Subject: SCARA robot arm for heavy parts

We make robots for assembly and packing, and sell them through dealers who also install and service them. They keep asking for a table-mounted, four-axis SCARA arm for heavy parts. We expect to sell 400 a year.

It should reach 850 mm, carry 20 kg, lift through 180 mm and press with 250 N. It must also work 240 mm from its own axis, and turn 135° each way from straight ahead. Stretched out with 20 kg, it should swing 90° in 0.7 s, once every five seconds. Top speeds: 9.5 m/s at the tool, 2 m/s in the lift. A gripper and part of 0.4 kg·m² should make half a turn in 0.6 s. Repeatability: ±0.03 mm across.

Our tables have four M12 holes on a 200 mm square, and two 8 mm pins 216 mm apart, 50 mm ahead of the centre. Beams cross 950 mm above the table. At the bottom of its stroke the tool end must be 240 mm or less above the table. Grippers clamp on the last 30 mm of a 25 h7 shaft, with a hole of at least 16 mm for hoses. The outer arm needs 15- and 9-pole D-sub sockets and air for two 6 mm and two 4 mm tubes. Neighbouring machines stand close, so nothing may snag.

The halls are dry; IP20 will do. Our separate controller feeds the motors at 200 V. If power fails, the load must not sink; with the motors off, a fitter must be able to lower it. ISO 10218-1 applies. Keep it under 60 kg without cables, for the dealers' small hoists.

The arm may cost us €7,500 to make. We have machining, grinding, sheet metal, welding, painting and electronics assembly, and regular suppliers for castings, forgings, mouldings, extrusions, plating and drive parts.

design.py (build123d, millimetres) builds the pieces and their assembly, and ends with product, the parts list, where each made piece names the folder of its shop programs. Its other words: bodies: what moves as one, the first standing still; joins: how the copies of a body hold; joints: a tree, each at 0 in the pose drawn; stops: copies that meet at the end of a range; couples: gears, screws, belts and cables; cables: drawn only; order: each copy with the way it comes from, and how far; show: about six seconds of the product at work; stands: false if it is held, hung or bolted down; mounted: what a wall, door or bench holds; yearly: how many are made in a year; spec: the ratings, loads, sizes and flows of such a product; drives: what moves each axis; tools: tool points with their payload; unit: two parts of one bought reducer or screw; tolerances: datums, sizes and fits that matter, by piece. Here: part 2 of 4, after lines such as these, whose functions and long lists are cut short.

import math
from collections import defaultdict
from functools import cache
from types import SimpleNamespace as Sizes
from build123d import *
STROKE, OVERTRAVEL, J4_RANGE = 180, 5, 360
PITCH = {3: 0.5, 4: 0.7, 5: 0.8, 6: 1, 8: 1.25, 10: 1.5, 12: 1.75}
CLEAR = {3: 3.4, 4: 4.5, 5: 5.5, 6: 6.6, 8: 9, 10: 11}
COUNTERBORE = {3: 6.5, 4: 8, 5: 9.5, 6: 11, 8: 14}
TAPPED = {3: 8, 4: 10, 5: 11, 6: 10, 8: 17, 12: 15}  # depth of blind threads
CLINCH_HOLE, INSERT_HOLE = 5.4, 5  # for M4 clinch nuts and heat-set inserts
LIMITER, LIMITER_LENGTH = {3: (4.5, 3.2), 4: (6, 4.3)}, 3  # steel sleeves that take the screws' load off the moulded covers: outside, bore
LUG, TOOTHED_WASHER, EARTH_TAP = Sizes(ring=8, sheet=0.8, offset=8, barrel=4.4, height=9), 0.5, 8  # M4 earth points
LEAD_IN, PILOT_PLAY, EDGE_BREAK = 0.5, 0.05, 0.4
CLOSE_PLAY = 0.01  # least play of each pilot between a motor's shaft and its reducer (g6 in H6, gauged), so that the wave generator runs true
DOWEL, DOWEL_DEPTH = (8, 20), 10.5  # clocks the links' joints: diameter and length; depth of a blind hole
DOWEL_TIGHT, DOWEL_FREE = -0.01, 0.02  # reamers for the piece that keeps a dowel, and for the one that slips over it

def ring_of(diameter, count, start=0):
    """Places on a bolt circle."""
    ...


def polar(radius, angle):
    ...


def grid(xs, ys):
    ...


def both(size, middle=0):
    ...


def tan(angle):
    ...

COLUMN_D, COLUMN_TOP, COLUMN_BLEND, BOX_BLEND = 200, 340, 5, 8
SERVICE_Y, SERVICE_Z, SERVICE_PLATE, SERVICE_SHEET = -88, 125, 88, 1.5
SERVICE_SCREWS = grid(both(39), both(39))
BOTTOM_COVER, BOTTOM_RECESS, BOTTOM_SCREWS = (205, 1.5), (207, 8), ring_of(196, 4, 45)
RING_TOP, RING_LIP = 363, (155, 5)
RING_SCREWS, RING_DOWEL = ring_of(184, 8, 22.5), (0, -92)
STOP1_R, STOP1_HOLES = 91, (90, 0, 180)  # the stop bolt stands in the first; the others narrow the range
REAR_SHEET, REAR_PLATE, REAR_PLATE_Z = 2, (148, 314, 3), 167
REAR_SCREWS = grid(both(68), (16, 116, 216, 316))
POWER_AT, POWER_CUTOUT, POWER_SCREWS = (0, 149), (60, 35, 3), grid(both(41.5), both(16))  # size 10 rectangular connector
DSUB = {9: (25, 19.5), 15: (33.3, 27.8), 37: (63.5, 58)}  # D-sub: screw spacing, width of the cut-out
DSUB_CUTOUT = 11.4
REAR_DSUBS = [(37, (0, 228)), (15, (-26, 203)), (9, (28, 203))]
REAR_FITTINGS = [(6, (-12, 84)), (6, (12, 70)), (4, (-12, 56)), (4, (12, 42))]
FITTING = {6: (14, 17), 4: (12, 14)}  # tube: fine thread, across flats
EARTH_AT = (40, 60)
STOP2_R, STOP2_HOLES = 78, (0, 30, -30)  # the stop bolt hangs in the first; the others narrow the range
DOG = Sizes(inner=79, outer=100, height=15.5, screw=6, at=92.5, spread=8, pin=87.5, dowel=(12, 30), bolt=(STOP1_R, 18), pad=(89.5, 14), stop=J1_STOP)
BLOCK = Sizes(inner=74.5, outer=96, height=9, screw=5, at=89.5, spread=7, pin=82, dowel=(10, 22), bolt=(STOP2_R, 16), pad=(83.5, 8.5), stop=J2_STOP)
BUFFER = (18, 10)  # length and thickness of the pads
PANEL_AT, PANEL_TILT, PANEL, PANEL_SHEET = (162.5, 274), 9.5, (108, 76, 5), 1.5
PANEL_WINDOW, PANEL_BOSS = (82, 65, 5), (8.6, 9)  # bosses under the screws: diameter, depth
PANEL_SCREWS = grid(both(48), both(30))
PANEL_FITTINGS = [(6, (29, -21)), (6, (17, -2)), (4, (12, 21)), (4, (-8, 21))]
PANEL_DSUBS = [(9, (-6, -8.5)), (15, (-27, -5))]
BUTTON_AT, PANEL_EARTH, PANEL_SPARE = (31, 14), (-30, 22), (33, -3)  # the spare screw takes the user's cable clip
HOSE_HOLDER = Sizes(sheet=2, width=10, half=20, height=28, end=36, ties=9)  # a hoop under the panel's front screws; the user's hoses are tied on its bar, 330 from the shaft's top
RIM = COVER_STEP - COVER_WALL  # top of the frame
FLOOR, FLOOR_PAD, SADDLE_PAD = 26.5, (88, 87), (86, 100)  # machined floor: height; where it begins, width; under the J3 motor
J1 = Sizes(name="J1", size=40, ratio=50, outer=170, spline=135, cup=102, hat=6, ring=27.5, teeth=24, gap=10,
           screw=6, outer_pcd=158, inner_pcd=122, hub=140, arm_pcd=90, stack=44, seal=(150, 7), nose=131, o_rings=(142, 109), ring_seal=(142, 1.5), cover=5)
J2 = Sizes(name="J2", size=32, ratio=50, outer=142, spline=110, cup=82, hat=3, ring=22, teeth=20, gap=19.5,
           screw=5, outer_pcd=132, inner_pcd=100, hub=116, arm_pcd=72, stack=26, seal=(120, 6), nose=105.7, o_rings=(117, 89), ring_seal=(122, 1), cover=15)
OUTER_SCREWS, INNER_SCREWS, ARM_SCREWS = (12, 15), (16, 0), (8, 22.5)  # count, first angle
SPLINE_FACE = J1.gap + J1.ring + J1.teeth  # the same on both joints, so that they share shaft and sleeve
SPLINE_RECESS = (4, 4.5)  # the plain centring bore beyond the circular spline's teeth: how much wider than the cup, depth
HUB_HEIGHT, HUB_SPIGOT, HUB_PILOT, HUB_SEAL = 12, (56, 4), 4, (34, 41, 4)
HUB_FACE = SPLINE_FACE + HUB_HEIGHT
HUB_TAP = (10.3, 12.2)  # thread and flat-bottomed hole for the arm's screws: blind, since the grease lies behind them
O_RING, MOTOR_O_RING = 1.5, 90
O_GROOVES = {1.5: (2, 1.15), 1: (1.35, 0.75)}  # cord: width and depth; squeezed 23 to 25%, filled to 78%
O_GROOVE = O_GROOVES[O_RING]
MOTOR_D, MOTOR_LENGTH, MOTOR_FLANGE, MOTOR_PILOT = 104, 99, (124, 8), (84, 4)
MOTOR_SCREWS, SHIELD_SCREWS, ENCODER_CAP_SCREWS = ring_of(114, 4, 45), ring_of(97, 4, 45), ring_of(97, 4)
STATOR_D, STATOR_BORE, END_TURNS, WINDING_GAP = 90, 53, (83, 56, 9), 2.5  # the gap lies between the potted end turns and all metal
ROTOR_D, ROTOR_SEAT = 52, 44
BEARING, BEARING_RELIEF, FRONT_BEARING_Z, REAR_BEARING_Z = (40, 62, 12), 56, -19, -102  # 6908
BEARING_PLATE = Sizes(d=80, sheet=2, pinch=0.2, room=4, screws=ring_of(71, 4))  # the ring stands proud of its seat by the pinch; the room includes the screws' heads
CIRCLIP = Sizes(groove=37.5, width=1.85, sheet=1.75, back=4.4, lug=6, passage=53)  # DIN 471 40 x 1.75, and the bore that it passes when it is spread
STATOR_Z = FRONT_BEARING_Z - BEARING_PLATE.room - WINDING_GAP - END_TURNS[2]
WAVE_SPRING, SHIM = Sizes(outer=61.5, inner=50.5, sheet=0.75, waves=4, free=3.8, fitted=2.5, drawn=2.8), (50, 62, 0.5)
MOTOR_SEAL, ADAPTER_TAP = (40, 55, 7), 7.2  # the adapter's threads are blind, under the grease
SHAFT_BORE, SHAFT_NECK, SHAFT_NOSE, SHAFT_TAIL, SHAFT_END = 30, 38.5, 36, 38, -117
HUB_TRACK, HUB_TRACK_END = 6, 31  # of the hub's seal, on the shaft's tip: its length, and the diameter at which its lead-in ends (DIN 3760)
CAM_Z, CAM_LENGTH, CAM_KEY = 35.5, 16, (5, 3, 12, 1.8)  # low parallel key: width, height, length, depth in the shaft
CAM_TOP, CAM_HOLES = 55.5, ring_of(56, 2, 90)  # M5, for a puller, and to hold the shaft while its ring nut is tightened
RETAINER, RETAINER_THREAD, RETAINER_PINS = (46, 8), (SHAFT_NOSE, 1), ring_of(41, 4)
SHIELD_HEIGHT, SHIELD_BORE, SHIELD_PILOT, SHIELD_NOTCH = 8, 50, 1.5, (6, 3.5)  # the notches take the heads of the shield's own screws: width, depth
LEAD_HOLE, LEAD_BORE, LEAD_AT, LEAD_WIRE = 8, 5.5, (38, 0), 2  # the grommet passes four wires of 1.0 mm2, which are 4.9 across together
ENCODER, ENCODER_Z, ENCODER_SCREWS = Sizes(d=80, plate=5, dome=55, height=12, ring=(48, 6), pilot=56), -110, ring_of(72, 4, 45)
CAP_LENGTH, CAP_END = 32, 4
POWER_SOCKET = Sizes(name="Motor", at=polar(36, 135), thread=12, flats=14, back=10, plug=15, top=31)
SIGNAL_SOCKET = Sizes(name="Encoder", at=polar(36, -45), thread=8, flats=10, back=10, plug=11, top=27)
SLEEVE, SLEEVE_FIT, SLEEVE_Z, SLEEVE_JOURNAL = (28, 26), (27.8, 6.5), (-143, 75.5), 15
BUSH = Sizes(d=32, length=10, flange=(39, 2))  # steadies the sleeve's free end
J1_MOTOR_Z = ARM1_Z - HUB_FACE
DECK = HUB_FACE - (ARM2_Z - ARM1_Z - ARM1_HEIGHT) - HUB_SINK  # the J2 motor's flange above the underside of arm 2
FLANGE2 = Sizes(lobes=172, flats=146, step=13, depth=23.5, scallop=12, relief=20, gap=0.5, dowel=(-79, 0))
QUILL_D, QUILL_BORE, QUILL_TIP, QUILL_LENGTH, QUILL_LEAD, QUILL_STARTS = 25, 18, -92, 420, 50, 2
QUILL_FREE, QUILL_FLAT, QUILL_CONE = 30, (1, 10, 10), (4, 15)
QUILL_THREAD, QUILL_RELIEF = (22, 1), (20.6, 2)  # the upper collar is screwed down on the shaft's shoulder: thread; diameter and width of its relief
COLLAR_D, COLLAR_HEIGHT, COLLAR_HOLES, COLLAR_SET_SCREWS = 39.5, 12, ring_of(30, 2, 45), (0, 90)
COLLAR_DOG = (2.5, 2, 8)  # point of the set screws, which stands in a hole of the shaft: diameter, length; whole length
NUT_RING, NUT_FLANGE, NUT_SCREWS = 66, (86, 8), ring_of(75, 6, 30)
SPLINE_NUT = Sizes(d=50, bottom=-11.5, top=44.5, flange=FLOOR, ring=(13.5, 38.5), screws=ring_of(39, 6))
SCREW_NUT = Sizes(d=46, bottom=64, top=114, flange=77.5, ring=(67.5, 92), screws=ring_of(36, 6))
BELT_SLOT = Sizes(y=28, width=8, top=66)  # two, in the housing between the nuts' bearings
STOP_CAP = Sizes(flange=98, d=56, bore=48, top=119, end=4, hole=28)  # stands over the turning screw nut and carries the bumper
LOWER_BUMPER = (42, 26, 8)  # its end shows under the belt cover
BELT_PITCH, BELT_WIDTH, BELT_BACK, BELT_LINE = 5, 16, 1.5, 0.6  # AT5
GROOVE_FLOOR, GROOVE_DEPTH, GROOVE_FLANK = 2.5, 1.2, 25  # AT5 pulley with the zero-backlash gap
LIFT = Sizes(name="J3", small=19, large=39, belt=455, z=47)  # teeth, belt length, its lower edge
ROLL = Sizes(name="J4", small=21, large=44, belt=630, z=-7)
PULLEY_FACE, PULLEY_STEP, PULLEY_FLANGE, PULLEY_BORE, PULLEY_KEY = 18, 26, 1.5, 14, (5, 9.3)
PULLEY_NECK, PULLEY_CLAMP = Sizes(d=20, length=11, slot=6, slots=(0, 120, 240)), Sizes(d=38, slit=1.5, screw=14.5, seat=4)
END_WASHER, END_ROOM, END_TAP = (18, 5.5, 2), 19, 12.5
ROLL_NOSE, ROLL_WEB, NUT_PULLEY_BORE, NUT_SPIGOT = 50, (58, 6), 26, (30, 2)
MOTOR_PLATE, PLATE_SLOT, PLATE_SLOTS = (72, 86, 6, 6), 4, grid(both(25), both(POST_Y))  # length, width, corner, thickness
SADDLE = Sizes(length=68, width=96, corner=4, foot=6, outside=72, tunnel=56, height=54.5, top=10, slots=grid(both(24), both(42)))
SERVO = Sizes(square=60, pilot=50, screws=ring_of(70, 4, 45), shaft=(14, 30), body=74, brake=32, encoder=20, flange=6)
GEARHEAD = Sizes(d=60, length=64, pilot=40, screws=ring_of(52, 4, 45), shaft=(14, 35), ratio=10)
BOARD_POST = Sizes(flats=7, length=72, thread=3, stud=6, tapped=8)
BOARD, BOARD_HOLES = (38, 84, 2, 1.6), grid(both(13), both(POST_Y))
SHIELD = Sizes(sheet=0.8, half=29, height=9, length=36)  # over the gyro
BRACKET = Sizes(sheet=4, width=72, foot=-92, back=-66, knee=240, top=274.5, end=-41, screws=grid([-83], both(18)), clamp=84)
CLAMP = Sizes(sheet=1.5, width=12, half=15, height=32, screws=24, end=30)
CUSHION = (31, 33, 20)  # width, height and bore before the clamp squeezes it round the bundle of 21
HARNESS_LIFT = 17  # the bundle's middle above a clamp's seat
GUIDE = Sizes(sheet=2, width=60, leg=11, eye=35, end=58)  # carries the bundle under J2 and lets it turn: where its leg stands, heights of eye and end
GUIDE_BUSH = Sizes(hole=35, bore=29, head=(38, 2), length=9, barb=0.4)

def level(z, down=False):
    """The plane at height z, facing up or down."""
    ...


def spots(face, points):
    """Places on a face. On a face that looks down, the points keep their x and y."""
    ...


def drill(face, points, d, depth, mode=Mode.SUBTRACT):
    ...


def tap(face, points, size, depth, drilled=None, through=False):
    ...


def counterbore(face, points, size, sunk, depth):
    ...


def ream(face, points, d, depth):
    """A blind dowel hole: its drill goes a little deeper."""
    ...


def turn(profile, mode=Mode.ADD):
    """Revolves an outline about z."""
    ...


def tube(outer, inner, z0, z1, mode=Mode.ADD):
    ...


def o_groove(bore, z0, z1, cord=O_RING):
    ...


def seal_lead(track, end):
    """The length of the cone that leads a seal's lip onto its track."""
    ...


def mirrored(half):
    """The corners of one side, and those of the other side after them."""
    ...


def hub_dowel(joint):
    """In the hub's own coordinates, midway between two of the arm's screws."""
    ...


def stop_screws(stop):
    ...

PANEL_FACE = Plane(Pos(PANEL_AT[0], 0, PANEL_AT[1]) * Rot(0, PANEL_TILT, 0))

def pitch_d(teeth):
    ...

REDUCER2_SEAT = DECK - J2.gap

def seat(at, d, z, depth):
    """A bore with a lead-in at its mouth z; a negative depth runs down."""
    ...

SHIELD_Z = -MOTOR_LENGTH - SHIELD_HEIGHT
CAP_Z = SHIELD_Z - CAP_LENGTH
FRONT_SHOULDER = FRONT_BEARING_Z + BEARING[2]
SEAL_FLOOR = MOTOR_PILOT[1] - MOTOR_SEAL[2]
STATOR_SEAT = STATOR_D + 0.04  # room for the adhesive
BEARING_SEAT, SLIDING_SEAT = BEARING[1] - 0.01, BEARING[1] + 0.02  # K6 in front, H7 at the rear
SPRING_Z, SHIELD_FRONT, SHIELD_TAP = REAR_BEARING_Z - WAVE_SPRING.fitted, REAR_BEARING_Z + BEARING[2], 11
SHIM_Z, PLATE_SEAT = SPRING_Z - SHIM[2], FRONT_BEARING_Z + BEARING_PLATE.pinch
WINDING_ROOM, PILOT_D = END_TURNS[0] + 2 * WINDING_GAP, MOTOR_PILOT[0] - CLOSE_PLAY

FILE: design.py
HOUSING = [(MOTOR_SEAL[1], MOTOR_PILOT[1], LEAD_IN), (PILOT_D, MOTOR_PILOT[1], LEAD_IN), (PILOT_D, 0),
           (MOTOR_FLANGE[0], 0), (MOTOR_FLANGE[0], -MOTOR_FLANGE[1], 0.5), (MOTOR_D, -MOTOR_FLANGE[1]), (MOTOR_D, -MOTOR_LENGTH, 0.5),
           (STATOR_SEAT, -MOTOR_LENGTH, LEAD_IN), (STATOR_SEAT, STATOR_Z), (WINDING_ROOM, STATOR_Z), (WINDING_ROOM, PLATE_SEAT),
           (BEARING_SEAT, PLATE_SEAT, LEAD_IN), (BEARING_SEAT, FRONT_SHOULDER), (BEARING_RELIEF, FRONT_SHOULDER), (BEARING_RELIEF, SEAL_FLOOR - 1.5),
           (CIRCLIP.passage, SEAL_FLOOR - 1.5), (CIRCLIP.passage, SEAL_FLOOR), (MOTOR_SEAL[1], SEAL_FLOOR)]


@cache
def make_motor_housing():
    with BuildPart() as housing:
        turn(HOUSING)
        drill(level(0), MOTOR_SCREWS, CLEAR[5], MOTOR_FLANGE[1])
        o_groove(MOTOR_O_RING, -O_GROOVE[1], 0)
        tap(level(-MOTOR_LENGTH, down=True), SHIELD_SCREWS + ENCODER_CAP_SCREWS, 3, SHIELD_TAP)
        tap(level(PLATE_SEAT, down=True), BEARING_PLATE.screws, 3, TAPPED[3])
    return housing.part


@cache
def make_bearing_plate():
    with BuildPart() as plate:
        with BuildSketch():
            Circle(BEARING_PLATE.d / 2)
            holes([(0, 0)], BEARING_RELIEF)
            holes(BEARING_PLATE.screws, CLEAR[3])
        extrude(amount=BEARING_PLATE.sheet)
    return plate.part


ENCODER_SEAT = SHIELD_Z - SHIELD_PILOT
MOTOR_SHIELD = [(SHIELD_BORE, ENCODER_SEAT - SHIELD_PILOT, 0.5), (ENCODER.pilot - PILOT_PLAY, ENCODER_SEAT - SHIELD_PILOT, LEAD_IN), (ENCODER.pilot - PILOT_PLAY, ENCODER_SEAT),
                (STATOR_D - PILOT_PLAY, ENCODER_SEAT, LEAD_IN), (STATOR_D - PILOT_PLAY, SHIELD_Z), (MOTOR_D, SHIELD_Z, 0.5),
                (MOTOR_D, -MOTOR_LENGTH, 0.5), (STATOR_SEAT - CLOSE_PLAY, -MOTOR_LENGTH), (STATOR_SEAT - CLOSE_PLAY, SHIELD_FRONT, LEAD_IN),
                (SLIDING_SEAT, SHIELD_FRONT, LEAD_IN), (SLIDING_SEAT, SHIM_Z), (SHIELD_BORE, SHIM_Z)]


@cache
def make_motor_shield():
    """Its own screws hold it against the spring, so that the encoder is set with the cap off. Its two spigots centre encoder and cap."""
    rear = level(ENCODER_SEAT, down=True)
    with BuildPart() as shield:
        turn(MOTOR_SHIELD)
        drill(rear, SHIELD_SCREWS + ENCODER_CAP_SCREWS, CLEAR[3], SHIELD_HEIGHT + SHIELD_PILOT)
        with BuildSketch(level(SHIELD_Z)):
            for x, y in SHIELD_SCREWS:
                SlotArc(Edge.make_line((x, y), (2 * x, 2 * y)), SHIELD_NOTCH[0])
        extrude(amount=SHIELD_NOTCH[1], mode=Mode.SUBTRACT)
        drill(rear, [LEAD_AT], LEAD_HOLE, SHIELD_FRONT - ENCODER_SEAT)
        tap(rear, ENCODER_SCREWS, 3, TAPPED[3])
    return shield.part


ENCODER_CAP = [(STATOR_D, SHIELD_Z, LEAD_IN), (MOTOR_D, SHIELD_Z, 0.5), (MOTOR_D, CAP_Z, 0.5), (BUSH.d, CAP_Z, LEAD_IN),
               (BUSH.d, CAP_Z + CAP_END, 0.3), (STATOR_D, CAP_Z + CAP_END)]
SOCKET_PLAY = 0.2


@cache
def make_encoder_cap():
    rear = level(CAP_Z, down=True)
    with BuildPart() as cap:
        turn(ENCODER_CAP)
        drill(rear, ENCODER_CAP_SCREWS, CLEAR[3], CAP_LENGTH)
        for socket in (POWER_SOCKET, SIGNAL_SOCKET):
            drill(rear, [socket.at], socket.thread + SOCKET_PLAY, CAP_END)
    return cap.part


RETAINER_Z = CAM_Z + CAM_LENGTH
THREAD_RELIEF = (RETAINER_THREAD[0] - 1.6, RETAINER_Z - 0.2, RETAINER_Z + 1.8)  # diameter, from, to
RETAINER_TOP, JOURNAL, ROTOR_Z = RETAINER_Z + RETAINER[1], BEARING[0] + 0.01, STATOR_Z + 1  # journals are k5
SHAFT_TIP = RETAINER_TOP + HUB_TRACK + seal_lead(HUB_SEAL[0], HUB_TRACK_END)
CAM_SEAT = SHAFT_NOSE - CLOSE_PLAY  # g5: the wave generator slides on by hand, so that no press loads the bearings
# The seals' tracks are ground, hard-chromed and polished: diameter, end. The front bearing passes over the first.
MOTOR_TRACK, TIP_TRACK = (MOTOR_SEAL[0] - 0.05, MOTOR_PILOT[1] + 1), (HUB_SEAL[0] - 0.05, RETAINER_TOP + HUB_TRACK)
ROTOR_SHAFT = [(SHAFT_BORE, SHAFT_END), (SHAFT_TAIL - 0.03, SHAFT_END, LEAD_IN), (SHAFT_TAIL - 0.03, ENCODER_Z), (JOURNAL - 0.5, ENCODER_Z),
               (JOURNAL - 0.5, REAR_BEARING_Z - 1), (JOURNAL, REAR_BEARING_Z), (JOURNAL, REAR_BEARING_Z + BEARING[2]),
               (ROTOR_SEAT - 0.04, REAR_BEARING_Z + BEARING[2], LEAD_IN), (ROTOR_SEAT - 0.04, ROTOR_Z), (ROTOR_SEAT + 2, ROTOR_Z), (ROTOR_SEAT + 2, FRONT_BEARING_Z),
               (JOURNAL, FRONT_BEARING_Z), (JOURNAL, FRONT_SHOULDER), (MOTOR_TRACK[0], FRONT_SHOULDER), MOTOR_TRACK,
               (SHAFT_NECK, MOTOR_TRACK[1] + seal_lead(MOTOR_TRACK[0], SHAFT_NECK)), (SHAFT_NECK, CAM_Z), (CAM_SEAT, CAM_Z), (CAM_SEAT, THREAD_RELIEF[1]),
               (RETAINER_THREAD[0], THREAD_RELIEF[1]), (RETAINER_THREAD[0], RETAINER_TOP, LEAD_IN), (TIP_TRACK[0], RETAINER_TOP), TIP_TRACK,
               (HUB_TRACK_END, SHAFT_TIP), (SHAFT_BORE, SHAFT_TIP)]
KEY_FACE = Plane((SHAFT_NOSE / 2 - CAM_KEY[3], 0, CAM_Z + CAM_LENGTH / 2), (0, 0, 1), (1, 0, 0))


@cache
def make_rotor_shaft():
    """As slim as the harness allows, for the sake of its inertia and of the two seals that run on it."""
    with BuildPart() as shaft:
        turn(ROTOR_SHAFT)
        tube(SHAFT_NECK, THREAD_RELIEF[0], *THREAD_RELIEF[1:], Mode.SUBTRACT)
        tube(ROTOR_SEAT, CIRCLIP.groove, FRONT_SHOULDER, FRONT_SHOULDER + CIRCLIP.width, Mode.SUBTRACT)
        with BuildSketch(KEY_FACE):
            SlotOverall(CAM_KEY[2], CAM_KEY[0])
        extrude(amount=CAM_KEY[1], mode=Mode.SUBTRACT)
    return shaft.part


RETAINER_RING = [(RETAINER_THREAD[0], RETAINER_Z, 0.3), (RETAINER[0], RETAINER_Z, 0.3), (RETAINER[0], RETAINER_TOP, LEAD_IN), (RETAINER_THREAD[0], RETAINER_TOP, 0.3)]
PIN_HOLE = (2.5, 4)


@cache
def make_retainer():
    """The ring nut that clamps the wave generator on the shaft's shoulder."""
    with BuildPart() as nut:
        turn(RETAINER_RING)
        drill(level(RETAINER_TOP), RETAINER_PINS, *PIN_HOLE)
    return nut.part


SLEEVE_ENDS = SLEEVE_FIT[0] - 0.04  # room for the retaining compound in the hub, and to run in the bush
CABLE_SLEEVE = [(SLEEVE[1], SLEEVE_Z[0], 0.3), (SLEEVE_ENDS, SLEEVE_Z[0], 0.3), (SLEEVE_ENDS, SLEEVE_Z[0] + SLEEVE_JOURNAL), (SLEEVE[0], SLEEVE_Z[0] + SLEEVE_JOURNAL + 1),
                (SLEEVE[0], SLEEVE_Z[1] - SLEEVE_FIT[1] - 1), (SLEEVE_ENDS, SLEEVE_Z[1] - SLEEVE_FIT[1]), (SLEEVE_ENDS, SLEEVE_Z[1], 0.3), (SLEEVE[1], SLEEVE_Z[1])]
HUB_SEAL_FLOOR = RETAINER_TOP + 1.5 + HUB_SEAL[2]


@cache
def make_cable_sleeve():
    with BuildPart() as sleeve:
        turn(CABLE_SLEEVE)
    return sleeve.part


def hub_outline(joint):
    pilot, low, top = joint.cup + SPLINE_RECESS[0] - 2 * CLOSE_PLAY, SPLINE_FACE - HUB_PILOT, HUB_FACE + HUB_SPIGOT[1]
    room, mouth = SHAFT_TIP + 1, RETAINER_TOP + 1
    return [(RETAINER[0] + 2, low, LEAD_IN), (pilot, low, LEAD_IN), (pilot, SPLINE_FACE), (joint.hub, SPLINE_FACE, 0.5), (joint.hub, HUB_FACE, 0.5),
            (HUB_SPIGOT[0] - PILOT_PLAY, HUB_FACE), (HUB_SPIGOT[0] - PILOT_PLAY, top, LEAD_IN), (SLEEVE[1], top, 1.5), (SLEEVE[1], SLEEVE_Z[1]),
            (SLEEVE_FIT[0], SLEEVE_Z[1]), (SLEEVE_FIT[0], room, LEAD_IN), (HUB_SEAL[0] + 2, room), (HUB_SEAL[0] + 2, HUB_SEAL_FLOOR), (HUB_SEAL[1], HUB_SEAL_FLOOR),
            (HUB_SEAL[1], mouth, LEAD_IN), (RETAINER[0] + 2, mouth)]


def hub(joint):
    """Carries arm 1 on the reducer's circular spline."""
    with BuildPart() as flange:
        turn(hub_outline(joint))
        counterbore(level(HUB_FACE), ring_of(joint.inner_pcd, *INNER_SCREWS), joint.screw, joint.screw + 0.5, HUB_HEIGHT + HUB_PILOT)
        tap(level(HUB_FACE), ring_of(joint.arm_pcd, *ARM_SCREWS), 8, *HUB_TAP)
        ream(level(HUB_FACE), [hub_dowel(joint)], DOWEL[0] + DOWEL_TIGHT, DOWEL_DEPTH)
    return flange.part


@cache
def make_j1_hub():
    return hub(J1)


@cache
def make_j2_hub():
    return hub(J2)


ADAPTER = [(MOTOR_PILOT[0], 0, LEAD_IN), (J1.outer - 1, 0, 1), (J1.outer - 1, J1.gap, 0.5), (J1.spline + 1.4 - CLOSE_PLAY, J1.gap),
           (J1.spline + 1.4 - CLOSE_PLAY, J1.gap + HUB_PILOT, LEAD_IN), (MOTOR_PILOT[0], J1.gap + HUB_PILOT, 0.5)]


@cache
def make_motor_adapter():
    top = level(J1.gap + HUB_PILOT)
    with BuildPart() as adapter:
        turn(ADAPTER)
        drill(top, ring_of(J1.outer_pcd, *OUTER_SCREWS), CLEAR[J1.screw], J1.gap + HUB_PILOT)
        tap(level(0, down=True), MOTOR_SCREWS, 5, ADAPTER_TAP)
    return adapter.part


RING_HEIGHT, RING_SEAT = RING_TOP - COLUMN_TOP, J1_MOTOR_Z + J1.gap + J1.ring - COLUMN_TOP
RING_SEAL_Z, RING_SUNK = RING_HEIGHT + RING_LIP[1] - J1.seal[1], 8.5
J1_RING = [(J1.outer + PILOT_PLAY, 0, LEAD_IN), (COLUMN_D, 0, 0.5), (COLUMN_D, RING_HEIGHT, 0.8), (RING_LIP[0], RING_HEIGHT), (RING_LIP[0], RING_HEIGHT + RING_LIP[1], 0.5),
           (J1.seal[0], RING_HEIGHT + RING_LIP[1], LEAD_IN), (J1.seal[0], RING_SEAL_Z), (J1.spline + 3, RING_SEAL_Z), (J1.spline + 3, RING_SEAT, 0.5), (J1.outer + PILOT_PLAY, RING_SEAT)]
RING_STOPS, STOP1_DRILLED = [polar(STOP1_R, angle) for angle in STOP1_HOLES], 17.7


@cache
def make_j1_ring():
    with BuildPart() as ring:
        turn(J1_RING)
        counterbore(level(RING_HEIGHT), RING_SCREWS, 8, RING_SUNK, RING_HEIGHT)
        tap(level(RING_HEIGHT), RING_STOPS, 12, TAPPED[12], STOP1_DRILLED)
        ream(level(0, down=True), [RING_DOWEL], DOWEL[0] + DOWEL_FREE, DOWEL_DEPTH)
        tap(level(RING_SEAT, down=True), ring_of(J1.outer_pcd, *OUTER_SCREWS), J1.screw, TAPPED[J1.screw])
    return ring.part


FLANGE2_TOP = REDUCER2_SEAT - J2.ring  # it clamps the reducer's outer ring, and stands a gap off the frame
J2_FLANGE = [(J2.hub + 2, -FLANGE2.depth, 0.5), (FLANGE2.flats, -FLANGE2.depth, 0.5), (FLANGE2.flats, -FLANGE2.step), (FLANGE2.lobes, -FLANGE2.step, 0.5),
             (FLANGE2.lobes, -FLANGE2.gap, 0.5), (J2.outer - 0.16, -FLANGE2.gap), (J2.outer - 0.16, FLANGE2_TOP, LEAD_IN), (J2.seal[0], FLANGE2_TOP, 0.3),
             (J2.seal[0], FLANGE2_TOP - J2.seal[1] - 1), (J2.hub + 2, FLANGE2_TOP - J2.seal[1] - 1)]
SCALLOPS, SCALLOP_R = (-45, -15, 15, 45), J2.outer_pcd / 2 + 1
FLANGE_STOPS = [polar(STOP2_R, angle) for angle in STOP2_HOLES]


@cache
def make_j2_flange():
    under = level(-FLANGE2.depth, down=True)
    with BuildPart() as flange:
        turn(J2_FLANGE)
        Box(2 * FLANGE2.lobes, FLANGE2.flats + 0.2, 2 * FLANGE2.lobes, mode=Mode.INTERSECT)
        counterbore(under, ring_of(J2.outer_pcd, *OUTER_SCREWS), J2.screw, FLANGE2.depth - FLANGE2.step, FLANGE2.depth + FLANGE2_TOP)
        with BuildSketch(level(-FLANGE2.depth)):
            for angle in SCALLOPS:
                with Locations(polar(SCALLOP_R + 5, angle)):
                    SlotCenterToCenter(10, FLANGE2.scallop, rotation=angle)
        extrude(amount=FLANGE2.depth - FLANGE2.step, mode=Mode.SUBTRACT)
        drill(under, FLANGE_STOPS, FLANGE2.relief, FLANGE2.depth - FLANGE2.step)
        tap(level(0), FLANGE_STOPS, 10, FLANGE2.step, through=True)
        drill(level(0), [FLANGE2.dowel], DOWEL[0] + DOWEL_FREE, FLANGE2.step)
    return flange.part


def buffer_angle(stop):
    """The direction of a buffer's face, which the stop bolt's head meets at the hard stop."""
    radius, head = stop.bolt
    return 180 - stop.stop - math.degrees(math.asin(head / 2 / radius))


def stop_outline(stop):
    angle = buffer_angle(stop)
    with BuildSketch() as outline:
        Circle(stop.outer)
        Circle(stop.inner, mode=Mode.SUBTRACT)
        apex = BUFFER[1] / math.sin(math.radians(angle))
        Polygon((apex, 0), (apex + 150, -150 * tan(angle)), (apex + 150, 150 * tan(angle)), align=None, mode=Mode.INTERSECT)
        fillet(outline.vertices(), 1)
    return outline.sketch


def stop_block(stop):
    """A sector about the joint's axis; z runs away from arm 1."""
    with BuildPart() as block:
        extrude(stop_outline(stop), stop.height)
        counterbore(level(stop.height), stop_screws(stop), stop.screw, stop.screw + 0.5, stop.height)
        drill(level(stop.height), [(stop.pin, 0)], stop.dowel[0] + DOWEL_FREE, stop.height)
    return block.part


@cache
def make_j1_dog():
    return stop_block(DOG)


@cache
def make_j2_stop():
    return stop_block(BLOCK)


# ================================================================ lift and roll drives

def tip_d(teeth):
    return round(pitch_d(teeth) - 2 * BELT_LINE, 2)


def groove_corners(teeth, beyond=0):
    """One groove, on the x axis, from the rim or a little beyond it."""
    floor = tip_d(teeth) / 2 - GROOVE_DEPTH
    mouth = GROOVE_FLOOR / 2 + GROOVE_DEPTH * tan(GROOVE_FLANK)
    depth = math.sqrt((floor + GROOVE_DEPTH) ** 2 - mouth ** 2) - floor + beyond
    return mirrored([(floor + depth, -GROOVE_FLOOR / 2 - depth * tan(GROOVE_FLANK)), (floor, -GROOVE_FLOOR / 2)])


def cut_teeth(teeth, z):
    """The grooves for the belt whose lower edge is at z."""
    with BuildSketch(level(z - 1)) as grooves:
        with PolarLocations(0, teeth):
            Polygon(*groove_corners(teeth, 0.3)[::-1], align=None)
    extrude(grooves.sketch, PULLEY_FACE, mode=Mode.SUBTRACT)


def neck_z(drive):
    """Where the neck of a motor's pulley begins, over its upper flange."""
    return drive.z - 1 + PULLEY_FACE + PULLEY_FLANGE


def shaft_end(drive):
    return FLOOR + (SADDLE.height - SERVO.shaft[1] if drive is LIFT else MOTOR_PLATE[3] - GEARHEAD.shaft[1])


def motor_pulley_outline(drive):
    low, high, step = drive.z - 1, drive.z - 1 + PULLEY_FACE, PULLEY_STEP + 0.07
    neck, top = PULLEY_NECK.d - 0.02, neck_z(drive) + PULLEY_NECK.length
    return [(END_ROOM, low - PULLEY_FLANGE, 0.3), (step, low - PULLEY_FLANGE, 0.3), (step, low), (tip_d(drive.small), low), (tip_d(drive.small), high),
            (step, high), (step, neck_z(drive), 0.3), (neck, neck_z(drive)), (neck, top, LEAD_IN), (PULLEY_BORE, top, LEAD_IN),
            (PULLEY_BORE, shaft_end(drive)), (END_ROOM, shaft_end(drive))]


def motor_pulley(drive):
    with BuildPart() as pulley:
        turn(motor_pulley_outline(drive))
        cut_teeth(drive.small, drive.z)
        Box(PULLEY_KEY[1], PULLEY_KEY[0], 4 * RIM, align=(Align.MIN, Align.CENTER, Align.CENTER), mode=Mode.SUBTRACT)
        with Locations([Pos(0, 0, neck_z(drive)) * Rot(0, 0, angle) for angle in PULLEY_NECK.slots]):
            Box(PULLEY_NECK.d, PULLEY_NECK.slot, PULLEY_NECK.length, align=(Align.MIN, Align.CENTER, Align.MIN), mode=Mode.SUBTRACT)
    return pulley.part


@cache
def make_lift_motor_pulley():
    return motor_pulley(LIFT)


@cache
def make_roll_motor_pulley():
    return motor_pulley(ROLL)


def pulley_flange_outline(drive):
    """Its rim is bevelled on the belt's side, z = 0."""
    return [(PULLEY_STEP, 0, 0.2), (tip_d(drive.small), 0), (tip_d(drive.small) + 6, 0.5), (tip_d(drive.small) + 6, PULLEY_FLANGE), (PULLEY_STEP, PULLEY_FLANGE)]


def pulley_flange(drive):
    with BuildPart() as flange:
        turn(pulley_flange_outline(drive))
    return flange.part


@cache
def make_lift_pulley_flange():
    return pulley_flange(LIFT)


@cache
def make_roll_pulley_flange():
    return pulley_flange(ROLL)


LIFT_NUT_PULLEY = [(NUT_PULLEY_BORE, LIFT.z - 1, 0.3), (tip_d(LIFT.large), LIFT.z - 1), (tip_d(LIFT.large), SCREW_NUT.bottom), (NUT_SPIGOT[0] - PILOT_PLAY, SCREW_NUT.bottom),
                   (NUT_SPIGOT[0] - PILOT_PLAY, SCREW_NUT.bottom + NUT_SPIGOT[1], LEAD_IN), (NUT_PULLEY_BORE, SCREW_NUT.bottom + NUT_SPIGOT[1], 0.5)]
LIFT_SUNK = 4.5


@cache
def make_lift_nut_pulley():
    with BuildPart() as pulley:
        turn(LIFT_NUT_PULLEY)
        cut_teeth(LIFT.large, LIFT.z)
        counterbore(level(LIFT.z - 1, down=True), SCREW_NUT.screws, 4, LIFT_SUNK, PULLEY_FACE)
    return pulley.part


ROLL_WEB_Z, LOWER_STOP = SPLINE_NUT.bottom - ROLL_WEB[1], QUILL_TIP + QUILL_FREE + COLLAR_HEIGHT + OVERTRAVEL
ROLL_END = LOWER_STOP + LOWER_BUMPER[2]
ROLL_NUT_PULLEY = [(NUT_PULLEY_BORE, ROLL_END, 0.5), (ROLL_NOSE, ROLL_END, 0.5), (ROLL_NOSE, ROLL_WEB_Z), (ROLL_WEB[0], ROLL_WEB_Z, 1), (ROLL_WEB[0], ROLL.z - 1),
                   (tip_d(ROLL.large), ROLL.z - 1), (tip_d(ROLL.large), ROLL.z - 1 + PULLEY_FACE), (SPLINE_NUT.d, ROLL.z - 1 + PULLEY_FACE, LEAD_IN),
                   (SPLINE_NUT.d, SPLINE_NUT.bottom), (NUT_PULLEY_BORE, SPLINE_NUT.bottom, 0.5)]


@cache
def make_roll_nut_pulley():
    """Its nose turns with the shaft, and carries the bumper for the lower collar."""
    with BuildPart() as pulley:
        turn(ROLL_NUT_PULLEY)
        cut_teeth(ROLL.large, ROLL.z)
        counterbore(level(ROLL_END, down=True), SPLINE_NUT.screws, 4, ROLL_WEB_Z - ROLL_END, SPLINE_NUT.bottom - ROLL_END)
    return pulley.part


RING_SEAT_D, HOUSING_Z, STOP_CAP_Z = NUT_RING + 0.02, SPLINE_NUT.flange + NUT_FLANGE[1], SCREW_NUT.flange + NUT_FLANGE[1]
NUT_HOUSING = [(RING_SEAT_D, HOUSING_Z, LEAD_IN), (NUT_FLANGE[0], HOUSING_Z, 0.5), (NUT_FLANGE[0], SCREW_NUT.flange, 0.5), (RING_SEAT_D, SCREW_NUT.flange, LEAD_IN)]


@cache
def make_nut_housing():
    """One bore centres both nuts' bearings, and the wall carries the thrust straight into the floor. The belt leaves by two slots."""
    with BuildPart() as housing:
        turn(NUT_HOUSING)
        drill(level(SCREW_NUT.flange), NUT_SCREWS, CLEAR[4], SCREW_NUT.flange - HOUSING_Z)
        with spots(level(BELT_SLOT.top), grid([0], both(BELT_SLOT.y))):
            Box(NUT_FLANGE[0], BELT_SLOT.width, BELT_SLOT.top, align=(Align.MAX, Align.CENTER, Align.MAX), mode=Mode.SUBTRACT)
    return housing.part


CAP_ROOM = SCREW_NUT.ring[1] + 0.5
STOP_CAP_OUTLINE = [(RING_SEAT_D, STOP_CAP_Z, LEAD_IN), (NUT_FLANGE[0], STOP_CAP_Z, 0.5), (NUT_FLANGE[0], STOP_CAP.flange, 0.5), (STOP_CAP.d, STOP_CAP.flange),
                    (STOP_CAP.d, STOP_CAP.top, 1), (STOP_CAP.hole, STOP_CAP.top, 0.5), (STOP_CAP.hole, STOP_CAP.top - STOP_CAP.end),
                    (STOP_CAP.bore, STOP_CAP.top - STOP_CAP.end), (STOP_CAP.bore, CAP_ROOM), (RING_SEAT_D, CAP_ROOM)]


@cache
def make_stop_cap():
    with BuildPart() as cap:
        turn(STOP_CAP_OUTLINE)
        drill(level(STOP_CAP.flange), NUT_SCREWS, CLEAR[4], STOP_CAP.flange - STOP_CAP_Z)
    return cap.part


def collar_outline(bore):
    return [(bore, 0, LEAD_IN), (COLLAR_D, 0, 0.5), (COLLAR_D, COLLAR_HEIGHT, 0.5), (bore, COLLAR_HEIGHT, LEAD_IN)]


def radial_face(radius, angle, z):
    return Plane((*polar(radius, angle), z), (0, 0, 1), (*polar(1, angle), 0))


def collar(bore, accessory_holes):
    with BuildPart() as ring:
        turn(collar_outline(bore))
        for angle in COLLAR_SET_SCREWS:
            tap(radial_face(COLLAR_D / 2, angle, COLLAR_HEIGHT / 2), [(0, 0)], 4, COLLAR_D / 2, through=True)
        if accessory_holes:
            tap(level(COLLAR_HEIGHT), COLLAR_HOLES, 4, COLLAR_HEIGHT, through=True)
    return ring.part


@cache
def make_lower_collar():
    return collar(QUILL_D, False)


@cache
def make_upper_collar():
    """A ring nut: its thread carries the shaft and its load at the lower end of the stroke, and its set screws only lock it."""
    return collar(QUILL_THREAD[0], True)

def stud_relief(size):
    """Diameter and width of the relief behind a post's thread."""
    return round(size.thread - 1.5 * PITCH[size.thread], 1), max(2 * PITCH[size.thread], 1.5)


def hex_post(size):
    with BuildPart() as part:
        with BuildSketch():
            RegularPolygon(size.flats / 2, 6, major_radius=False)
        extrude(amount=size.length)
        relief, width = stud_relief(size)
        turn([(0, 0), (relief, 0), (relief, -width), (size.thread, -width), (size.thread, -size.stud, 0.7 * PITCH[size.thread]), (0, -size.stud)])
        tap(level(size.length), [(0, 0)], size.thread, size.tapped)
    return part.part


@cache
def make_board_post():
    return hex_post(BOARD_POST)


@cache
def make_lift_motor_plate():
    """Its slots let the motor move to tension the belt."""
    top = level(SADDLE.height)
    with BuildPart() as plate:
        with BuildSketch():
            RectangleRounded(SADDLE.length, SADDLE.width, SADDLE.corner)
            with Locations(SADDLE.slots):
                SlotCenterToCenter(PLATE_SLOT, CLEAR[5], mode=Mode.SUBTRACT)
        extrude(amount=SADDLE.foot)
        Box(SADDLE.length, SADDLE.outside, SADDLE.height, align=(Align.CENTER, Align.CENTER, Align.MIN))
        Box(SADDLE.length, SADDLE.tunnel, SADDLE.height - SADDLE.top, align=(Align.CENTER, Align.CENTER, Align.MIN), mode=Mode.SUBTRACT)
        seat((0, 0), SERVO.pilot, SADDLE.height, -SADDLE.top)
        tap(top, SERVO.screws, 5, SADDLE.top, through=True)
    return plate.part


@cache
def make_roll_motor_plate():
    """Its slots let the motor move to tension the belt."""
    with BuildPart() as plate:
        with BuildSketch():
            RectangleRounded(*MOTOR_PLATE[:3])
            with Locations(PLATE_SLOTS):
                SlotCenterToCenter(PLATE_SLOT, CLEAR[5], mode=Mode.SUBTRACT)
        extrude(amount=MOTOR_PLATE[3])
        seat((0, 0), GEARHEAD.pilot, MOTOR_PLATE[3], -MOTOR_PLATE[3])
        drill(level(MOTOR_PLATE[3]), GEARHEAD.screws, CLEAR[5], MOTOR_PLATE[3])
    return plate.part


# ================================================================ sheet metal and boards

def dsub_cutout(pins, at, rotation):
    spacing, width = DSUB[pins]
    with Locations(at):
        RectangleRounded(width, DSUB_CUTOUT, 2.5, rotation=rotation, mode=Mode.SUBTRACT)
        SlotCenterToCenter(spacing, 3.2, rotation=rotation, mode=Mode.SUBTRACT)


def holes(points, d):
    with Locations(points):
        Circle(d / 2, mode=Mode.SUBTRACT)


@cache
def make_service_plate():
    with BuildPart() as plate:
        with BuildSketch():
            RectangleRounded(SERVICE_PLATE, SERVICE_PLATE, 5)
            holes(SERVICE_SCREWS, CLEAR[3])
        extrude(amount=SERVICE_SHEET)
    return plate.part


@cache
def make_bottom_cover():
    with BuildPart() as plate:
        with BuildSketch():
            Circle(BOTTOM_COVER[0] / 2)
            holes(BOTTOM_SCREWS, CLEAR[3])
        extrude(amount=BOTTOM_COVER[1])
    return plate.part


POWER_HOLES = [(POWER_AT[0] + x, POWER_AT[1] + y) for x, y in POWER_SCREWS]


@cache
def make_connector_plate():
    with BuildPart() as plate:
        with BuildSketch():
            with Locations((0, REAR_PLATE_Z)):
                RectangleRounded(*REAR_PLATE)
            holes(REAR_SCREWS + [EARTH_AT], CLEAR[4])
            with Locations(POWER_AT):
                RectangleRounded(*POWER_CUTOUT, mode=Mode.SUBTRACT)
            holes(POWER_HOLES, CLINCH_HOLE)
            for pins, at in REAR_DSUBS:
                dsub_cutout(pins, at, 0)
            for size, at in REAR_FITTINGS:
                holes([at], FITTING[size][0] + 0.3)
        extrude(amount=REAR_SHEET)
        chamfer(plate.faces().sort_by(Axis.Z)[-1].outer_wire().edges(), EDGE_BREAK)
    return plate.part


@cache
def make_user_panel():
    with BuildPart() as plate:
        with BuildSketch():
            RectangleRounded(*PANEL)
            holes(PANEL_SCREWS + [PANEL_EARTH], CLEAR[4])
            holes([BUTTON_AT], FITTING[4][0] + 0.3)
            holes([PANEL_SPARE], CLINCH_HOLE)
            for pins, at in PANEL_DSUBS:
                dsub_cutout(pins, at, 90)
            for size, at in PANEL_FITTINGS:
                holes([at], FITTING[size][0] + 0.3)
        extrude(amount=PANEL_SHEET)
    return plate.part


def strip(path, sheet, width):
    """A strip bent along a middle line in x and z, with an inner radius of one thickness."""
    with BuildSketch(Plane.XZ) as section:
        with BuildLine() as middle:
            FilletPolyline(path, radius=1.5 * sheet)
        trace(middle.line, line_width=sheet)
    extrude(section.sketch, width / 2, both=True)


def saddle(half, height, end, sheet):
    """The middle line of a saddle with two feet."""
    side = [(end, sheet / 2), (half + sheet / 2, sheet / 2), (half + sheet / 2, height + sheet / 2)]
    return [(-x, z) for x, z in side] + side[::-1]


CLAMP_PATH = saddle(CLAMP.half, CLAMP.height, CLAMP.end, CLAMP.sheet)
CLAMP_HOLES = grid(both(CLAMP.screws), [0])


@cache
def make_harness_clamp():
    with BuildPart() as clamp:
        strip(CLAMP_PATH, CLAMP.sheet, CLAMP.width)
        drill(level(CLAMP.sheet), CLAMP_HOLES, CLEAR[4], CLAMP.sheet)
    return clamp.part


GUIDE_PATH = [(-CLAMP.width / 2, GUIDE.sheet / 2), (GUIDE.leg, GUIDE.sheet / 2), (GUIDE.leg, GUIDE.end)]
GUIDE_HOLES = grid([0], both(CLAMP.screws))
GUIDE_EYE = Plane((GUIDE.leg + GUIDE.sheet / 2, 0, GUIDE.eye), (0, 1, 0), (1, 0, 0))


@cache
def make_harness_guide():
    with BuildPart() as guide:
        strip(GUIDE_PATH, GUIDE.sheet, GUIDE.width)
        drill(level(GUIDE.sheet), GUIDE_HOLES, CLEAR[4], GUIDE.sheet)
        drill(GUIDE_EYE, [(0, 0)], GUIDE_BUSH.hole, GUIDE.sheet)
    return guide.part


HOLDER_PATH = saddle(HOSE_HOLDER.half, HOSE_HOLDER.height, HOSE_HOLDER.end, HOSE_HOLDER.sheet)
HOLDER_HOLES = [(y, 0) for _, y in PANEL_SCREWS[2:]]


@cache
def make_hose_holder():
    """Two holes in its bar take the cable tie."""
    with BuildPart() as holder:
        strip(HOLDER_PATH, HOSE_HOLDER.sheet, HOSE_HOLDER.width)
        drill(level(HOSE_HOLDER.sheet), HOLDER_HOLES, CLEAR[4], HOSE_HOLDER.sheet)
        drill(level(HOSE_HOLDER.height + HOSE_HOLDER.sheet), grid(both(HOSE_HOLDER.ties), [0]), CLEAR[4], HOSE_HOLDER.sheet)
    return holder.part


SHIELD_PATH = saddle(SHIELD.half, SHIELD.height, BOARD[1] / 2, SHIELD.sheet)
SHIELD_HOLES = [(y, -x) for x, y in BOARD_HOLES]


@cache
def make_gyro_shield():
    with BuildPart() as shield:
        strip(SHIELD_PATH, SHIELD.sheet, SHIELD.length)
        drill(level(SHIELD.sheet), SHIELD_HOLES, CLEAR[3], SHIELD.sheet)
    return shield.part


BRACKET_HEAD = PANEL_FACE.offset(-PANEL_BOSS[1])
BRACKET_TIP = BRACKET_HEAD.from_local_coords((BRACKET.end, 0, -BRACKET.sheet / 2))
BRACKET_PATH = [(BRACKET.foot, DECK + BRACKET.sheet / 2), (BRACKET.back, DECK + BRACKET.sheet / 2), (BRACKET.back, BRACKET.knee),
                (BRACKET.back + BRACKET.top - BRACKET.knee, BRACKET.top), (BRACKET_TIP.X - (BRACKET.top - BRACKET_TIP.Z) / tan(PANEL_TILT), BRACKET.top),
                (BRACKET_TIP.X, BRACKET_TIP.Z)]
BRACKET_CLAMP = grid([BRACKET.clamp], both(CLAMP.screws))


@cache
def make_panel_bracket():
    """Rises behind the J2 motor, carries the harness over it, and takes the panel's rear screws."""
    with BuildPart() as bracket:
        strip(BRACKET_PATH, BRACKET.sheet, BRACKET.width)
        drill(level(DECK + BRACKET.sheet), BRACKET.screws, CLEAR[5], BRACKET.sheet)
        drill(level(BRACKET.top + BRACKET.sheet / 2), BRACKET_CLAMP, CLINCH_HOLE, BRACKET.sheet)
        drill(BRACKET_HEAD, PANEL_SCREWS[:2], CLINCH_HOLE, BRACKET.sheet)
    return bracket.part


def board():
    with BuildPart() as pcb:
        with BuildSketch():
            RectangleRounded(*BOARD[:3])
            holes(BOARD_HOLES, 3.2)
        extrude(amount=BOARD[3])
    return pcb.part


@cache
def make_gyro_board():
    return board()


@cache
def make_junction_board():
    return board()


# ================================================================ bought pieces, to their outside sizes

EARTH_NUT, WASHER_M8 = (4, 7, 3.2), (16, 8.4, 1.6)


def hexagon(flats, z0, z1, mode=Mode.ADD):
    with BuildSketch(level(z0)) as outline:
        RegularPolygon(flats / 2, 6, major_radius=False)
    extrude(outline.sketch, z1 - z0, mode=mode)


@cache
def make_cap_screw(d, length):
    head, key = {3: (5.5, 2.5), 4: (7, 3), 5: (8.5, 4), 6: (10, 5), 8: (13, 6), 10: (16, 8), 12: (18, 10)}[d]
    with BuildPart() as screw:
        turn([(0, -length), (d, -length, min(0.12 * d, 0.6)), (d, 0), (head, 0), (head, d, 0.08 * d), (0, d)])
        hexagon(key, 0.45 * d, d, Mode.SUBTRACT)
    return screw.part


@cache
def make_button_screw(d, length):
    head, high = 1.9 * d, 0.55 * d
    with BuildPart() as screw:
        turn([(0, -length), (d, -length, 0.12 * d), (d, 0), (head, 0), (head, 0.15 * high), (0.9 * head, 0.4 * high), (0.7 * head, 0.78 * high), (0.45 * head, high), (0, high)])
        hexagon(d / 2 + 0.5, 0.3 * high, high, Mode.SUBTRACT)
    return screw.part


@cache
def make_dog_screw():
    d, point_length, length = COLLAR_DOG
    with BuildPart() as screw:
        turn([(0, -length), (d, -length, 0.2), (d, point_length - length), (4, point_length - length, 0.3), (4, 0), (0, 0)])
        hexagon(2, -2.3, 0, Mode.SUBTRACT)
    return screw.part


@cache
def make_dowel(d, length):
    with BuildPart() as pin:
        turn([(0, 0), (d, 0, d / 10), (d, length, d / 10), (0, length)])
    return pin.part


@cache
def make_lug():
    """A ring terminal whose barrel stands upright."""
    with BuildPart() as lug:
        with BuildSketch():
            Circle(LUG.ring / 2)
            SlotCenterPoint((LUG.offset / 2, 0), (LUG.offset, 0), LUG.barrel)
            holes([(0, 0)], 4.3)
        extrude(amount=LUG.sheet)
        drill(level(LUG.height), [(LUG.offset, 0)], LUG.barrel - 0.2, LUG.height, Mode.ADD)
    return lug.part


@cache
def make_bush():
    """Its flange lies under z = 0."""
    bore, (flange, thick) = SLEEVE[0] + 0.05, BUSH.flange
    with BuildPart() as bush:
        turn([(bore, -thick), (flange, -thick), (flange, 0), (BUSH.d + 0.04, 0), (BUSH.d + 0.04, BUSH.length - thick, 0.4), (bore, BUSH.length - thick, 0.3)])
    return bush.part


@cache
def make_guide_bush():
    """Its head lies on z = 0, and its barb catches behind the sheet."""
    size, (head, high), back = GUIDE_BUSH, GUIDE_BUSH.head, -GUIDE.sheet - 0.1
    body = size.hole - 0.2
    with BuildPart() as bush:
        turn([(size.bore, high, 1), (head, high, 0.5), (head, 0), (body, 0), (body, back), (size.hole + 2 * size.barb, back), (body - 1, -size.length), (size.bore, -size.length, 1)])
        with BuildSketch(level(-0.5)):
            with PolarLocations(0, 3):
                Rectangle(head, 1.5)
        extrude(amount=-size.length, mode=Mode.SUBTRACT)
    return bush.part


def make_limiter(size):
    """Rolled 3% oversize, so that it springs into its hole; drawn half closed and without its seam"""
    outer, bore = LIMITER[size]
    return make_ring(1.015 * outer, bore, LIMITER_LENGTH, -LIMITER_LENGTH)


@cache
def make_circlip():
    size, radius = CIRCLIP, CIRCLIP.groove / 2
    lugs = [polar(radius + size.lug / 2 - 0.2, angle) for angle in both(11)]
    with BuildPart() as clip:
        with BuildSketch():
            with Locations((-size.back / 5, 0)):
                Circle(radius + 0.8 * size.back)
            with Locations(lugs):
                Circle(size.lug / 2)
            holes(lugs, 2.5)
            holes([(0, 0)], size.groove)
            Rectangle(size.groove, 3, align=(Align.MIN, Align.CENTER), mode=Mode.SUBTRACT)
        extrude(amount=size.sheet)
    return clip.part


PINCH_FACE = Plane((PULLEY_CLAMP.screw, PULLEY_CLAMP.seat, PULLEY_NECK.length / 2), (1, 0, 0), (0, 1, 0))


@cache
def make_pulley_clamp():
    size = PULLEY_CLAMP
    with BuildPart() as ring:
        turn([(PULLEY_NECK.d, 0, LEAD_IN), (size.d, 0, 0.5), (size.d, PULLEY_NECK.length, 0.5), (PULLEY_NECK.d, PULLEY_NECK.length, LEAD_IN)])
        Box(size.d, size.slit, PULLEY_NECK.length, align=(Align.MIN, Align.CENTER, Align.MIN), mode=Mode.SUBTRACT)
        drill(PINCH_FACE.offset(size.d / 2), [(0, 0)], COUNTERBORE[5] - 0.5, size.d / 2)
        drill(PINCH_FACE, [(0, 0)], CLEAR[5], size.seat)
        tap(PINCH_FACE, [(0, 0)], 5, size.d, through=True)
    return ring.part


@cache
def make_ring(outer, inner, height, z=0, edge=0):
    """Washers, inserts, bumpers and the like."""
    with BuildPart() as ring:
        tube(outer, inner, z, z + height)
        if edge:
            chamfer(ring.edges().filter_by(GeomType.CIRCLE), edge)
    return ring.part


@cache
def make_nut(thread, flats, height):
    with BuildPart() as nut:
        hexagon(flats, 0, height)
        drill(level(height), [(0, 0)], thread, height)
    return nut.part


@cache
def make_clinch_nut():
    with BuildPart() as nut:
        turn([(4, -0.9), (CLINCH_HOLE, -0.9), (CLINCH_HOLE, 0), (7.9, 0), (7.9, 2), (4, 2)])
    return nut.part


@cache
def make_o_ring(bore, cord=O_RING):
    with BuildPart() as ring:
        Torus((bore + cord) / 2, cord / 2)
    return ring.part


@cache
def make_lip_seal(inner, outer, height):
    with BuildPart() as seal:
        turn([(inner + 1, 0), (outer, 0), (outer, height), (outer - 2, height), (outer - 2, 1.2), (inner + 3, 1.2), (inner + 3, height - 0.5),
              (inner + 1, height - 0.5), (inner - 0.3, height - 1.4), (inner + 1, height / 2 - 0.5)])
    return seal.part


def bearing_ring(seat_d, d):
    """One ring, from its seat to d; the row of balls is drawn as a ridge of the inner ring"""
    width = BEARING[2]
    with BuildPart() as ring:
        turn([(seat_d, 0, 0.5), (d, 0), (d, width / 2 - 3), (d + 8, width / 2), (d, width / 2 + 3), (d, width), (seat_d, width, 0.5)])
    return ring.part


def make_bearing_inner():
    return bearing_ring(BEARING[0], BEARING[0] + 6.5)


def make_bearing_outer():
    """With its shields, which lie a little under its faces."""
    with BuildPart() as ring:
        add(bearing_ring(BEARING[1], BEARING[0] + 6.6))
        for face in (level(0, down=True), level(BEARING[2])):
            drill(face, [(0, 0)], BEARING_RELIEF - 0.5, 0.5)
    return ring.part


@cache
def make_wave_spring():
    """Drawn a little into the bearing that it presses."""
    size = WAVE_SPRING
    rise, steps = (size.drawn - size.sheet) / 2, 12 * size.waves
    rims = [Edge.make_spline([Vector(*at, rise * (1 - math.cos(2 * math.pi * size.waves * k / steps))) for k, at in enumerate(ring_of(d, steps))], periodic=True)
            for d in (size.outer, size.inner)]
    with BuildPart() as spring:
        extrude(Face.make_surface_from_curves(*rims), size.sheet, dir=(0, 0, 1))
    return spring.part


@cache
def make_stator(stack):
    outer, inner, turns = END_TURNS
    low = STATOR_Z - stack
    with BuildPart() as stator:
        turn([(STATOR_BORE, low), (inner, low), (inner, low - turns, 0.5), (outer, low - turns, 0.5), (outer, low), (STATOR_D, low, 0.4), (STATOR_D, STATOR_Z, 0.4),
              (outer, STATOR_Z), (outer, STATOR_Z + turns, 0.5), (inner, STATOR_Z + turns, 0.5), (inner, STATOR_Z), (STATOR_BORE, STATOR_Z)])
    return stator.part


def make_rotor(stack):
    return make_ring(ROTOR_D, ROTOR_SEAT, stack + 2, ROTOR_Z - stack - 2, 0.3)


@cache
def make_encoder_head():
    """Its recess takes the shield's spigot; its dome keeps the leads off the turning ring; its flat lets the motor's wires pass."""
    plate, end, room, recess = ENCODER_SEAT - ENCODER.plate, ENCODER_SEAT - ENCODER.height, ENCODER.ring[0] + 1, ENCODER_SEAT - SHIELD_PILOT - 0.5
    with BuildPart() as head:
        turn([(ENCODER.pilot, ENCODER_SEAT, 0.3), (ENCODER.d, ENCODER_SEAT), (ENCODER.d, plate), (ENCODER.dome, plate), (ENCODER.dome, end, 1),
              (SHAFT_BORE, end), (SHAFT_BORE, end + 1.5), (room, end + 1.5), (room, recess), (ENCODER.pilot, recess)])
        split(bisect_by=Plane.YZ.offset(LEAD_AT[0] - LEAD_HOLE / 2 - 1.5), keep=Keep.BOTTOM)
        drill(level(ENCODER_SEAT), ENCODER_SCREWS, CLEAR[3], ENCODER.plate)
    return head.part


def make_encoder_ring():
    return make_ring(ENCODER.ring[0], SHAFT_TAIL, ENCODER.ring[1], ENCODER_Z - ENCODER.ring[1], 0.3)


@cache
def make_grommet():
    """Lines the lead's hole; its collar lies under z = 0."""
    with BuildPart() as grommet:
        length = SHIELD_FRONT - ENCODER_SEAT
        turn([(LEAD_BORE, -1), (LEAD_HOLE + 2, -1), (LEAD_HOLE + 2, 0), (LEAD_HOLE + 0.1, 0), (LEAD_HOLE + 0.1, length, 0.5), (LEAD_BORE, length)])
    return grommet.part


SOCKET_NOSE, PLUG_NUT = 11, 4.5


def make_motor_socket(size):
    """Goes through the cap from inside; z = 0 is the cap's outer face."""
    with BuildPart() as socket:
        turn([(0, -size.back), (size.thread - 2, -size.back), (size.thread - 2, -CAP_END), (size.thread, -CAP_END), (size.thread, SOCKET_NOSE), (0, SOCKET_NOSE)])
        hexagon(size.flats, -CAP_END - 2.5, -CAP_END)
    return socket.part


def make_motor_plug(size):
    with BuildPart() as plug:
        turn([(size.thread, PLUG_NUT), (size.plug, PLUG_NUT), (size.plug, 15), (size.plug - 2, 15), (size.plug - 2, size.top - 7), (size.thread - 3, size.top),
              (0, size.top), (0, SOCKET_NOSE), (size.thread, SOCKET_NOSE)])
    return plug.part


@cache
def make_key():
    with BuildPart() as key:
        with BuildSketch():
            SlotOverall(CAM_KEY[2] - 0.1, CAM_KEY[0] - 0.02)
        extrude(amount=CAM_KEY[1])
    return key.part


def make_flexspline(joint):
    """The thin cup with its hat, without its teeth"""
    brim, top, inside = joint.gap + joint.hat, SPLINE_FACE - SPLINE_RECESS[1] - 1, joint.spline + 1.4
    with BuildPart() as cup:
        turn([(inside, joint.gap, 0.4), (joint.outer, joint.gap, 0.5), (joint.outer, brim), (joint.cup, brim), (joint.cup, top), (joint.cup - 1.6, top),
              (joint.cup - 1.6, brim - 0.8), (inside, brim - 0.8)])
        o_groove(joint.o_rings[0], joint.gap, joint.gap + O_GROOVE[1])
        drill(level(brim), ring_of(joint.outer_pcd, *OUTER_SCREWS), CLEAR[joint.screw], joint.hat)
    return cup.part


def raceway(joint, d):
    middle = joint.gap + (joint.hat + joint.ring) / 2
    return [(d, middle - 4), (d + 8, middle), (d, middle + 4)]


def make_roller_outer(joint):
    low, high, inside = joint.gap + joint.hat, joint.gap + joint.ring, joint.spline + 1.4
    with BuildPart() as ring:
        turn([(inside, low), *raceway(joint, inside), (inside, high), (joint.outer, high, 0.5), (joint.outer, low)])
        bore, cord = joint.ring_seal
        o_groove(bore, high - O_GROOVES[cord][1], high, cord)
        drill(level(high), ring_of(joint.outer_pcd, *OUTER_SCREWS), CLEAR[joint.screw], high - low)
    return ring.part


def make_roller_inner(joint):
    low, high, outside = joint.gap + joint.hat + 0.6, joint.gap + joint.ring, joint.spline + 1.3
    with BuildPart() as ring:
        turn([(joint.cup + 4, low), (outside, low), *raceway(joint, outside), (outside, high - 0.5), (joint.spline, high), (joint.cup + 4, high)])
        tap(level(high), ring_of(joint.inner_pcd, *INNER_SCREWS), joint.screw, 2 * joint.screw, through=True)
    return ring.part


def make_circular_spline(joint):
    """Its nose leads the output seal onto its track. Without its teeth, which end under the centring bore"""
    bore, floor = joint.cup + SPLINE_RECESS[0], SPLINE_FACE - SPLINE_RECESS[1]
    with BuildPart() as ring:
        turn([(joint.cup + 0.2, SPLINE_FACE - joint.teeth), (joint.spline, SPLINE_FACE - joint.teeth), (joint.spline, SPLINE_FACE - seal_lead(joint.spline, joint.nose)),
              (joint.nose, SPLINE_FACE), (bore, SPLINE_FACE, 0.3), (bore, floor), (joint.cup + 0.2, floor)])
        o_groove(joint.o_rings[1], SPLINE_FACE - O_GROOVE[1], SPLINE_FACE)
        drill(level(SPLINE_FACE), ring_of(joint.inner_pcd, *INNER_SCREWS), CLEAR[joint.screw], joint.teeth)
    return ring.part


def make_wave_generator(joint):
    """The oval cam in its thin ball bearing, drawn round"""
    top, outside, boss = CAM_TOP, joint.cup - 1.8, SHAFT_NOSE + 10
    low = top - 13.5
    web = low + 5
    with BuildPart() as cam:
        turn([(SHAFT_NOSE, CAM_Z, 0.3), (boss, CAM_Z), (boss, web), (outside - 22, web), (outside - 22, low), (outside, low, 0.5), (outside, top), (outside - 5, top),
              (outside - 5, top - 1), (outside - 16, top - 1), (outside - 16, top), (RETAINER[0] + 2, top), (RETAINER[0] + 2, RETAINER_Z), (SHAFT_NOSE, RETAINER_Z)])
        tap(level(top), CAM_HOLES, 5, top - low, through=True)
        Box(SHAFT_NOSE / 2 + CAM_KEY[1] - CAM_KEY[3] + 0.2, CAM_KEY[0], 4 * SPLINE_FACE, align=(Align.MIN, Align.CENTER, Align.CENTER), mode=Mode.SUBTRACT)
    return cam.part


def make_buffer(stop):
    with BuildPart() as pad:
        Box(*BUFFER, stop.pad[1], align=(Align.CENTER, Align.CENTER, Align.MAX))
    return pad.part


@cache
def make_cushion():
    """A slit block that grips the harness; drawn at its free size, into the clamp that squeezes it."""
    width, height, bore = CUSHION
    with BuildPart() as block:
        with BuildSketch(Plane.XZ):
            with Locations((0, height / 2)):
                RectangleRounded(width, height, CLAMP.sheet + 1)
            holes([(0, HARNESS_LIFT)], bore)
        extrude(amount=CLAMP.width / 2, both=True)
    return block.part
